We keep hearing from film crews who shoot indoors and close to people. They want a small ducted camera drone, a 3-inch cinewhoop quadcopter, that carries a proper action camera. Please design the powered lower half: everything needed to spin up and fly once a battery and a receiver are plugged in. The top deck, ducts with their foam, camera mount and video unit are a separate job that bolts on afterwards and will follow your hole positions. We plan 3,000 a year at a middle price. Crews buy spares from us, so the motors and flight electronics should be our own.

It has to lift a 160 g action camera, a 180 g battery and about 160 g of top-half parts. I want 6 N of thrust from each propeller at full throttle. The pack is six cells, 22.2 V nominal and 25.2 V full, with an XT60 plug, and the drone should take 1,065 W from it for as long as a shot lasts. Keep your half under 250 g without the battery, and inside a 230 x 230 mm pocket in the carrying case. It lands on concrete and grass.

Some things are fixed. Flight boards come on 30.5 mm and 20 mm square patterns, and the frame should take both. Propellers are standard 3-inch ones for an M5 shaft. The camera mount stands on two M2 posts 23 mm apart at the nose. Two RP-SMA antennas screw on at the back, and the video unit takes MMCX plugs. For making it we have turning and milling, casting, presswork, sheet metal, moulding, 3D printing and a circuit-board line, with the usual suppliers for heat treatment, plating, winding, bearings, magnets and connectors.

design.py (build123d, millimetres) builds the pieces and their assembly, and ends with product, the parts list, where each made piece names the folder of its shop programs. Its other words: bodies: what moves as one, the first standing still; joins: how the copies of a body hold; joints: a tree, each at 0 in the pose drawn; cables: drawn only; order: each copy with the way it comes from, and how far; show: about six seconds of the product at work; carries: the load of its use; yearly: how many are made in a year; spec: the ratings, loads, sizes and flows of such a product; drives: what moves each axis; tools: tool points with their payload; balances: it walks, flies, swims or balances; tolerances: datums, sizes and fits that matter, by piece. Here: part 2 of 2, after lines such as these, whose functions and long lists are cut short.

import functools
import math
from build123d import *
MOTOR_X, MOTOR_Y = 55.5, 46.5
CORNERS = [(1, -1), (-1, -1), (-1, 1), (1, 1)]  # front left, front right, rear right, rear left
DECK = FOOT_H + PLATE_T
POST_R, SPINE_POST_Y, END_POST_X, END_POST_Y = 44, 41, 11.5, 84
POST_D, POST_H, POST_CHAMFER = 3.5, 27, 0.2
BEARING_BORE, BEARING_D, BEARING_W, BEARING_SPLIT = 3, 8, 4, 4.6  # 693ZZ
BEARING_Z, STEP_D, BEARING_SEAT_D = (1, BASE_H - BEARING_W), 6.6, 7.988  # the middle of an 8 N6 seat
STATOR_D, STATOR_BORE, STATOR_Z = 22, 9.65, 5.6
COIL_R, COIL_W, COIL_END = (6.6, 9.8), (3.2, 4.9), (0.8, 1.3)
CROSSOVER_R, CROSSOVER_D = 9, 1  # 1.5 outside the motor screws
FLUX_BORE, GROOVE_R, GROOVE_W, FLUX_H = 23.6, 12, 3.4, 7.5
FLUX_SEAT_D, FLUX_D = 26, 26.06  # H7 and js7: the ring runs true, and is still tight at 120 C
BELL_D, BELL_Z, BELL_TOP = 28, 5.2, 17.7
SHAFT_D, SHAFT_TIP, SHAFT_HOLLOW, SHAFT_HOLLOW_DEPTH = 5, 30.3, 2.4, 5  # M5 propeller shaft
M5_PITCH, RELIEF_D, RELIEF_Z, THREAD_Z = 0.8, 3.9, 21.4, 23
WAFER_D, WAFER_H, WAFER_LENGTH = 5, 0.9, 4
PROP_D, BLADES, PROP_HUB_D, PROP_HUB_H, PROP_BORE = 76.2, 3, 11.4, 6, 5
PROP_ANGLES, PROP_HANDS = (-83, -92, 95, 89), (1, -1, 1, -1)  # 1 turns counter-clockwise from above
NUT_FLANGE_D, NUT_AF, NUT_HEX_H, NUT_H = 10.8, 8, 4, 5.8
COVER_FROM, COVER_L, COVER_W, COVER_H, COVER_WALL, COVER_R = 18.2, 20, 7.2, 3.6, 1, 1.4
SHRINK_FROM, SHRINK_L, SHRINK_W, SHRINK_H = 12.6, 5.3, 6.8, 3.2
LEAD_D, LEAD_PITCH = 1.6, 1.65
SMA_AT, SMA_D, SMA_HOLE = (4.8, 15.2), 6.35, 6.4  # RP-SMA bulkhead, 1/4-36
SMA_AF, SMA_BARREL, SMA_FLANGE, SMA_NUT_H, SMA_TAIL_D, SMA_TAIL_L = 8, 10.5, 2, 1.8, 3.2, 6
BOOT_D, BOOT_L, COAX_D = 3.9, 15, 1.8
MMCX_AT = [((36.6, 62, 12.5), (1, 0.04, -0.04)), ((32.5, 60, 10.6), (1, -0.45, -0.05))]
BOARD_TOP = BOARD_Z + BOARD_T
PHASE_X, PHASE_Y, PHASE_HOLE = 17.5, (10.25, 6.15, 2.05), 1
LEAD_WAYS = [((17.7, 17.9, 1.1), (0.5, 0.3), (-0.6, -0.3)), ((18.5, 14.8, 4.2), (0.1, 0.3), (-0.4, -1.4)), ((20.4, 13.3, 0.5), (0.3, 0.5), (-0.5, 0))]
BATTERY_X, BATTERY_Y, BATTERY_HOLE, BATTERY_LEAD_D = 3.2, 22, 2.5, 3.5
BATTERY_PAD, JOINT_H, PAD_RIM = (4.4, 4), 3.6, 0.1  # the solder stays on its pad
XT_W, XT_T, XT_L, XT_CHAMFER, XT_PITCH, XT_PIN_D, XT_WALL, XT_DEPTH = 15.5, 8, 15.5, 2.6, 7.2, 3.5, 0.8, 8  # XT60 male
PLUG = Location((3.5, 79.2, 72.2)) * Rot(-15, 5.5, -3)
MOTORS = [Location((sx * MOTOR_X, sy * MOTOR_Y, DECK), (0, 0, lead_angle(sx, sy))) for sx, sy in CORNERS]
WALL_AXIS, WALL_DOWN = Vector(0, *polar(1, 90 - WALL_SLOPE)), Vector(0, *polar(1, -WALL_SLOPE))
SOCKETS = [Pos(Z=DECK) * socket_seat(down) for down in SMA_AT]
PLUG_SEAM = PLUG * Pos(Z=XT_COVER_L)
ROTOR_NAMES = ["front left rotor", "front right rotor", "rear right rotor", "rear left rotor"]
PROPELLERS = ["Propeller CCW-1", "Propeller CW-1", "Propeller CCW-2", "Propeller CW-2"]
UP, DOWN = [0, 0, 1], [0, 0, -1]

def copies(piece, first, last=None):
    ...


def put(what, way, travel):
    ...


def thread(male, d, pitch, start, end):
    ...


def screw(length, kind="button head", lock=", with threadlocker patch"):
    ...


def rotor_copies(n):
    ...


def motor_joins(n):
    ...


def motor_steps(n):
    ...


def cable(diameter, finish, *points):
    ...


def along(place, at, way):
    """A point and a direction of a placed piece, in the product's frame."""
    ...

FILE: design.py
def motor_lead(n, k):
    """Phase k of motor n: from the winding, through collar and cover, round the corner screw to its pad."""
    (sx, sy), motor = CORNERS[n], MOTORS[n]
    side, height = sx * sy * (k - 1) * LEAD_PITCH, SHRINK_H / 2
    (x, y, rise), passing, landing = LEAD_WAYS[k]
    pad = (sx * PHASE_X, sy * PHASE_Y[k], BOARD_TOP + LEAD_D / 2)
    return cable(LEAD_D, "black rubber",
                 along(motor, (math.sqrt(CROSSOVER_R ** 2 - side ** 2), side, STATOR_Z - COIL_END[1] - CROSSOVER_D), (1, 0, -0.7)),
                 along(motor, (SHRINK_FROM, side, height), (1, 0, 0)), along(motor, (COVER_FROM + COVER_L, side, height), (1, 0, 0)),
                 ((sx * x, sy * y, BOARD_TOP + rise), (sx * passing[0], -sy, passing[1])), (pad, (sx * landing[0], -sy, landing[1])))


def battery_lead(side, finish, bow):
    """From its pad past the spine standoff, up through the holder to the plug."""
    height = BOARD_TOP + JOINT_H / 2
    return cable(BATTERY_LEAD_D, finish, ((side * BATTERY_X, BATTERY_Y, height), (0, 1, 0)), ((side * 4.2, SPINE_POST_Y, height - 0.4), (side * 0.06, 1, 0)),
                 ((side * 5, 62, height - 0.6), (0, 1, 0.2)), ((side * 4.9, 75.6, 29), (0, 0.08, 1)), ((bow, 77, 52), (0.04 - side * 0.04, 0.05, 1)),
                 along(PLUG, (side * XT_PITCH / 2, 0, 0), UP), along(PLUG_SEAM, (side * XT_PITCH / 2, 0, -4), UP))


def antenna_lead(k, *between):
    return cable(COAX_D, "#e6cfc6 plastic", along(SOCKETS[k], (0, 0, -SMA_FLANGE - SMA_TAIL_L), DOWN), along(SOCKETS[k], (0, 0, -SMA_FLANGE - BOOT_L), DOWN), *between, MMCX_AT[k])


BEARING = {"bought": "ball bearing 693ZZ 3x8x4, class P5, radial play MC5", "material": "steel", "finish": "steel"}
XT60 = "Amass XT60H-M battery plug 60 A with cover"
CAN = "electrolytic capacitor 470 uF 35 V low ESR, 10 x 12.5"
PIGTAIL = "RP-SMA bulkhead socket with sleeve, on RG178"
BLACK_ANODISED = "#1a1a1d anodised"
LIME = "#cfe04a plastic"

product = {
    "name": "BumbleBee HD V3 6S cinewhoop quadcopter, open frame",
    "yearly": 3000,
    "pieces": {
        "Bottom plate": {"folder": "bottom_plate", "material": "FR4", "finish": "#45474d plastic"},
        "Standoff": {"folder": "standoff", "material": "aluminium 7075-T6", "finish": BLACK_ANODISED},
        "Foot": {"folder": "foot", "material": "TPU", "finish": LIME},
        "Tail skid": {"folder": "tail_skid", "material": "TPU", "finish": LIME},
        "Tail holder": {"folder": "tail_holder", "material": "TPU", "finish": "white plastic"},
        "Wire cover": {"folder": "wire_cover", "material": "PC", "finish": "black plastic"},
        "Motor base": {"folder": "motor_base", "material": "aluminium 7075-T6", "finish": BLACK_ANODISED},
        # The strip is the 0.2 gauge of this steel, NO20, and comes with bonding varnish
        "Stator lamination": {"folder": "stator_lamination", "material": "electrical steel M270-35A", "finish": "steel"},
        "Rotor bell": {"folder": "rotor_bell", "material": "aluminium 7075-T6", "finish": BLACK_ANODISED},
        "Flux ring": {"folder": "flux_ring", "material": "mild steel S235", "finish": "nickel"},
        "Motor shaft": {"folder": "motor_shaft", "material": "stainless steel 420", "finish": "stainless steel",
                        "threads": [thread(True, SHAFT_D, M5_PITCH, THREAD_Z, SHAFT_TIP)]},
        "Propeller CCW": {"folder": "propeller_ccw", "material": "PA6", "finish": "white plastic"},
        "Propeller CW": {"folder": "propeller_cw", "material": "PA6", "finish": "white plastic"},
        "Controller": {"folder": "controller", "material": "FR4", "finish": "#2f9a78 plastic"},
        "Slot insulation": {"bought": "epoxy resin, class H insulating powder, fused on 0.1 thick", "material": "resin", "finish": "#2c3a34 paint", "grams": 0.22},
        # 0.04 ohm between leads: 10 W in the copper at 15.5 A, and 6 W in the iron at 36,000 rpm
        "Stator winding": {"bought": "enamelled copper wire 0.53 mm, 260 C, wound as a 12N14P brushless motor winding, 9 turns a tooth in delta, 2200 rpm/V, 25.2 V 20 A",
                           "material": "copper", "finish": "#9c2f1e paint", "grams": 5},
        "Magnet": {"bought": "N52SH arc magnet 3.3 x 7.2 x 0.8", "material": "neodymium", "finish": "nickel", "grams": 0.14},
        "Balancing putty": {"bought": "epoxy resin balancing compound", "material": "resin", "finish": "#3d6fb4 plastic", "grams": 0.003},
        "Bearing outer ring": {**BEARING, "grams": 0.6},
        "Bearing inner ring": {**BEARING, "grams": 0.25},
        "Shaft washer": {"bought": "brass shim washer 3.1 x 4.5 x 0.35", "material": "brass", "finish": "brass"},
        "Preload O-ring": {"bought": "ORING 3x0.8"},
        "Shaft screw": screw(WAFER_LENGTH, "wafer head"),  # it keeps the bell on and carries no torque
        "Lead collar": {"bought": "heat-shrink sleeve 5 mm", "material": "rubber", "finish": "black rubber", "grams": 0.05},
        "Propeller nut": {"bought": "flanged nylon-insert locknut M5, low", "material": "aluminium", "finish": BLACK_ANODISED,
                          "threads": [thread(False, SHAFT_D, M5_PITCH, 0, NUT_H)]},
        "Screw M2x6": screw(6), "Screw M2x12": screw(12, lock=""),  # the long ones take locknuts
        "Locknut": {"bought": "ISO10511 M2"},
        "Grommet": {"bought": "silicone flight controller grommet M2", "material": "silicone", "finish": "#3a3f4a rubber"},
        "Damper": {"bought": "silicone damper sleeve M2 x 4.5", "material": "silicone", "finish": "#3f7391 rubber"},
        "Battery lead end": {"bought": "tinned end of 14 AWG silicone wire, with its solder", "material": "copper", "finish": "chrome", "grams": 0.4},
        "Motor lead end": {"bought": "tinned end of 22 AWG silicone wire, with its solder", "material": "copper", "finish": "chrome", "grams": 0.05},
        "Capacitor": {"bought": CAN, "material": "aluminium", "finish": "aluminium", "grams": 1.5},
        "Capacitor seal": {"bought": CAN, "material": "rubber", "finish": "black rubber", "grams": 0.1},
        "Capacitor leg": {"bought": CAN, "material": "copper", "finish": "steel", "grams": 0.02},
        "Battery plug": {"bought": XT60, "material": "PA6", "finish": "#f7bb3a plastic", "grams": 1.5},
        "Plug pin": {"bought": XT60, "material": "brass", "finish": "gold", "grams": 1.1},
        "Plug cover": {"bought": XT60, "material": "PA6", "finish": "#62656f plastic", "grams": 0.6},
        "Antenna socket": {"bought": PIGTAIL, "material": "brass", "finish": "gold", "grams": 2.6, "threads": [thread(True, SMA_D, 0.706, 1, SMA_BARREL)]},
        "Antenna boot": {"bought": PIGTAIL, "material": "rubber", "finish": "black rubber", "grams": 0.1},
        "Antenna nut": {"bought": "SMA nut 1/4-36", "material": "brass", "finish": "gold", "threads": [thread(False, SMA_D, 0.706, 0, SMA_NUT_H)]},
        "Video plug": {"bought": "MMCX straight plug with sleeve, on RG178", "material": "brass", "finish": "black rubber", "grams": 0.4},
    },
    # The press fits that must stay tight in a warm motor
    "tolerances": {"Motor base": {"features": [{"at": [0, 0, z + BEARING_W / 2], "size": [-0.004, 0.005], "ra": 0.8} for z in BEARING_Z]},
                   "Flux ring": {"features": [{"at": [FLUX_D / 2, 0, FLUX_H / 2], "size": "js7"}]}},
    "bodies": {"frame": ["Bottom plate-1"], **{name: rotor_copies(n) for n, name in enumerate(ROTOR_NAMES, 1)}},
    "joins": [*[join for n in (1, 2, 3, 4) for join in motor_joins(n)],
              *[["Tail holder-1", post, "press"] for post in copies("Standoff", 11, 12)],
              *[[f"Battery lead end-{k}", other, "solder"] for k in (1, 2) for other in ("Controller-1", f"Capacitor leg-{k}")],
              *[[end, "Controller-1", "solder"] for end in copies("Motor lead end", 1, 12)]],
    "joints": [{"name": name, "type": "hinge", "on": "frame", "moves": name, "at": [sx * MOTOR_X, sy * MOTOR_Y, DECK + BEARING_Z[1]], "axis": UP}
               for name, (sx, sy) in zip(ROTOR_NAMES, CORNERS)],
    # 4.34 mN m/A at 15.5 A and at 19 A. The speed is the firmware's limit; unloaded, 2200 rpm/V would give 49,000 rpm at 22.2 V
    "drives": [{"joint": name, "by": [f"Stator winding-{n}", f"Flux ring-{n}"], "rated": 0.067, "peak": 0.083, "speed": 36000 * 6, "brake": False}
               for n, name in enumerate(ROTOR_NAMES, 1)],
    "tools": [{"on": "Standoff-9", "at": [0, -SPINE_POST_Y, DECK + POST_H], "payload_kg": 0.16}],
    "carries": [{"on": copies("Standoff", 9, 10), "newtons": 3.4}],
    "balances": True,
    # Rails   VBAT 22.2 V (25.2 V full), 48 A lasting, 80 A for seconds: 6S battery, XT60, two 14 AWG leads, pads J1; 470 uF across the pads;
    #         clamp U10 holds it under 32.5 V, below the 35 V capacitor, the 36 V converters and the 40 V MOSFETs
    #         +10V 1.5 A from converter U6: the four gate drivers, and the video unit's socket J7
    #         +5V 1 A from converter U7: the receiver's and accessories' sockets J3 to J6 and J8; Q25 switches a buzzer on J5
    #         +4V5 0.3 A from +5V through diode D2, or from USB through D1: regulator U8 alone
    #         +3V3 0.3 A from regulator U8: flight processor, gyro, barometer, flash, display chip, motor processors
    # Motors  1 to 4: each a bridge of six 70 A MOSFETs with gate resistors and its own ceramic capacitors, gate driver U11 to U14 and processor U21 to U24;
    #         each phase is poured on four layers, for 45 A bursts; three 22 AWG leads to pads M1 to M4
    # Sensors gyro U2 and barometer U3 are on the board; the rotors' places are read from back-EMF
    # Stop    no brake, fan, button or fuse: the handset disarms the bridges through the video unit or a receiver, and the plug isolates;
    #         U1 watches the battery's voltage and current
    "cables": [*[motor_lead(n, k) for n in range(4) for k in range(3)],
               battery_lead(-1, "black rubber", -2.7), battery_lead(1, "#d8382f rubber", 5.3),
               antenna_lead(0, ((1.4, 72.9, 20.6), (0.2, -1, 0)), ((13.3, 64.6, 18), (1, -0.35, -0.25))),
               antenna_lead(1, ((0.3, 78, 15.4), (0, -1, 0.4)), ((4.9, 65.3, 17.8), (1, -0.8, -0.1)), ((22, 62.4, 13), (1, -0.15, -0.3)))],
    "order": [
        *[step for n in (1, 2, 3, 4) for step in motor_steps(n)],
        {"group": "board", "steps": [{"put": ["Controller-1"]}, put(copies("Grommet", 1, 4), UP, 10)]},
        {"group": "holder", "steps": [
            {"put": ["Tail holder-1"]},
            *[step for k in (1, 2) for step in (put([f"Antenna socket-{k}", f"Antenna boot-{k}"], -WALL_AXIS, 35), put(f"Antenna nut-{k}", WALL_AXIS, 12))]]},
        {"put": ["Bottom plate-1"]},
        *[put(f"@motor {n}", UP, 20) for n in (1, 2, 3, 4)],
        put(copies("Screw M2x6", 13, 20), DOWN, 12), put(copies("Foot", 1, 4), DOWN, 10), put(copies("Screw M2x6", 21, 28), DOWN, 12),
        put(copies("Lead collar", 1, 4), UP, 10), put(copies("Wire cover", 1, 4), UP, 10),
        put(copies("Standoff", 1, 12), UP, 10), put(copies("Screw M2x6", 1, 12), DOWN, 12), put("Tail skid-1", DOWN, 10),
        put(copies("Screw M2x12", 1, 6), DOWN, 16), put("@board", UP, 15), put(copies("Damper", 1, 2), UP, 12), put(copies("Locknut", 1, 6), UP, 8),
        put("@holder", UP, 25), put(copies("Video plug", 1, 2), UP, 30),
        put(copies("Motor lead end", 1, 12), UP, 10), put(copies("Battery lead end", 1, 2), UP, 10),
        put(["Battery plug-1", "Plug cover-1", *copies("Plug pin", 1, 2)], UP, 10),
        put(["Capacitor-1", "Capacitor seal-1", *copies("Capacitor leg", 1, 2)], UP, 25),
        put(PROPELLERS, UP, 20), put(copies("Propeller nut", 1, 4), UP, 12),
    ],
    "show": [{"move": {name: 360 * hand * turn for name, hand, turn in zip(ROTOR_NAMES, PROP_HANDS, turns)}, "seconds": seconds, "steady": True}
             for turns, seconds in [((1, 1, 1, 1), 1.2), ((4, 4, 4, 4), 1.5), ((6, 6, 7, 7), 1.2), ((9, 8, 10, 9), 1.2), ((10, 9, 11, 10), 0.9)]],
    "spec": {"grams": 260, "size": [204, None, None], "volts": 22.2, "watts": 1065,
             "mates": [["Bottom plate-1", "holes 30.5"], ["Bottom plate-1", "holes 20"], ["Motor shaft-1", "M5"]],
             # Thrust and torque at full throttle; the four rotors are alike
             "loads": [{"on": PROPELLERS[0], "newtons": 6, "way": UP, "at": [MOTOR_X, -MOTOR_Y, DECK + BELL_TOP + PROP_HUB_H]},
                       {"joint": ROTOR_NAMES[0], "newton_metres": 0.083}]},
}
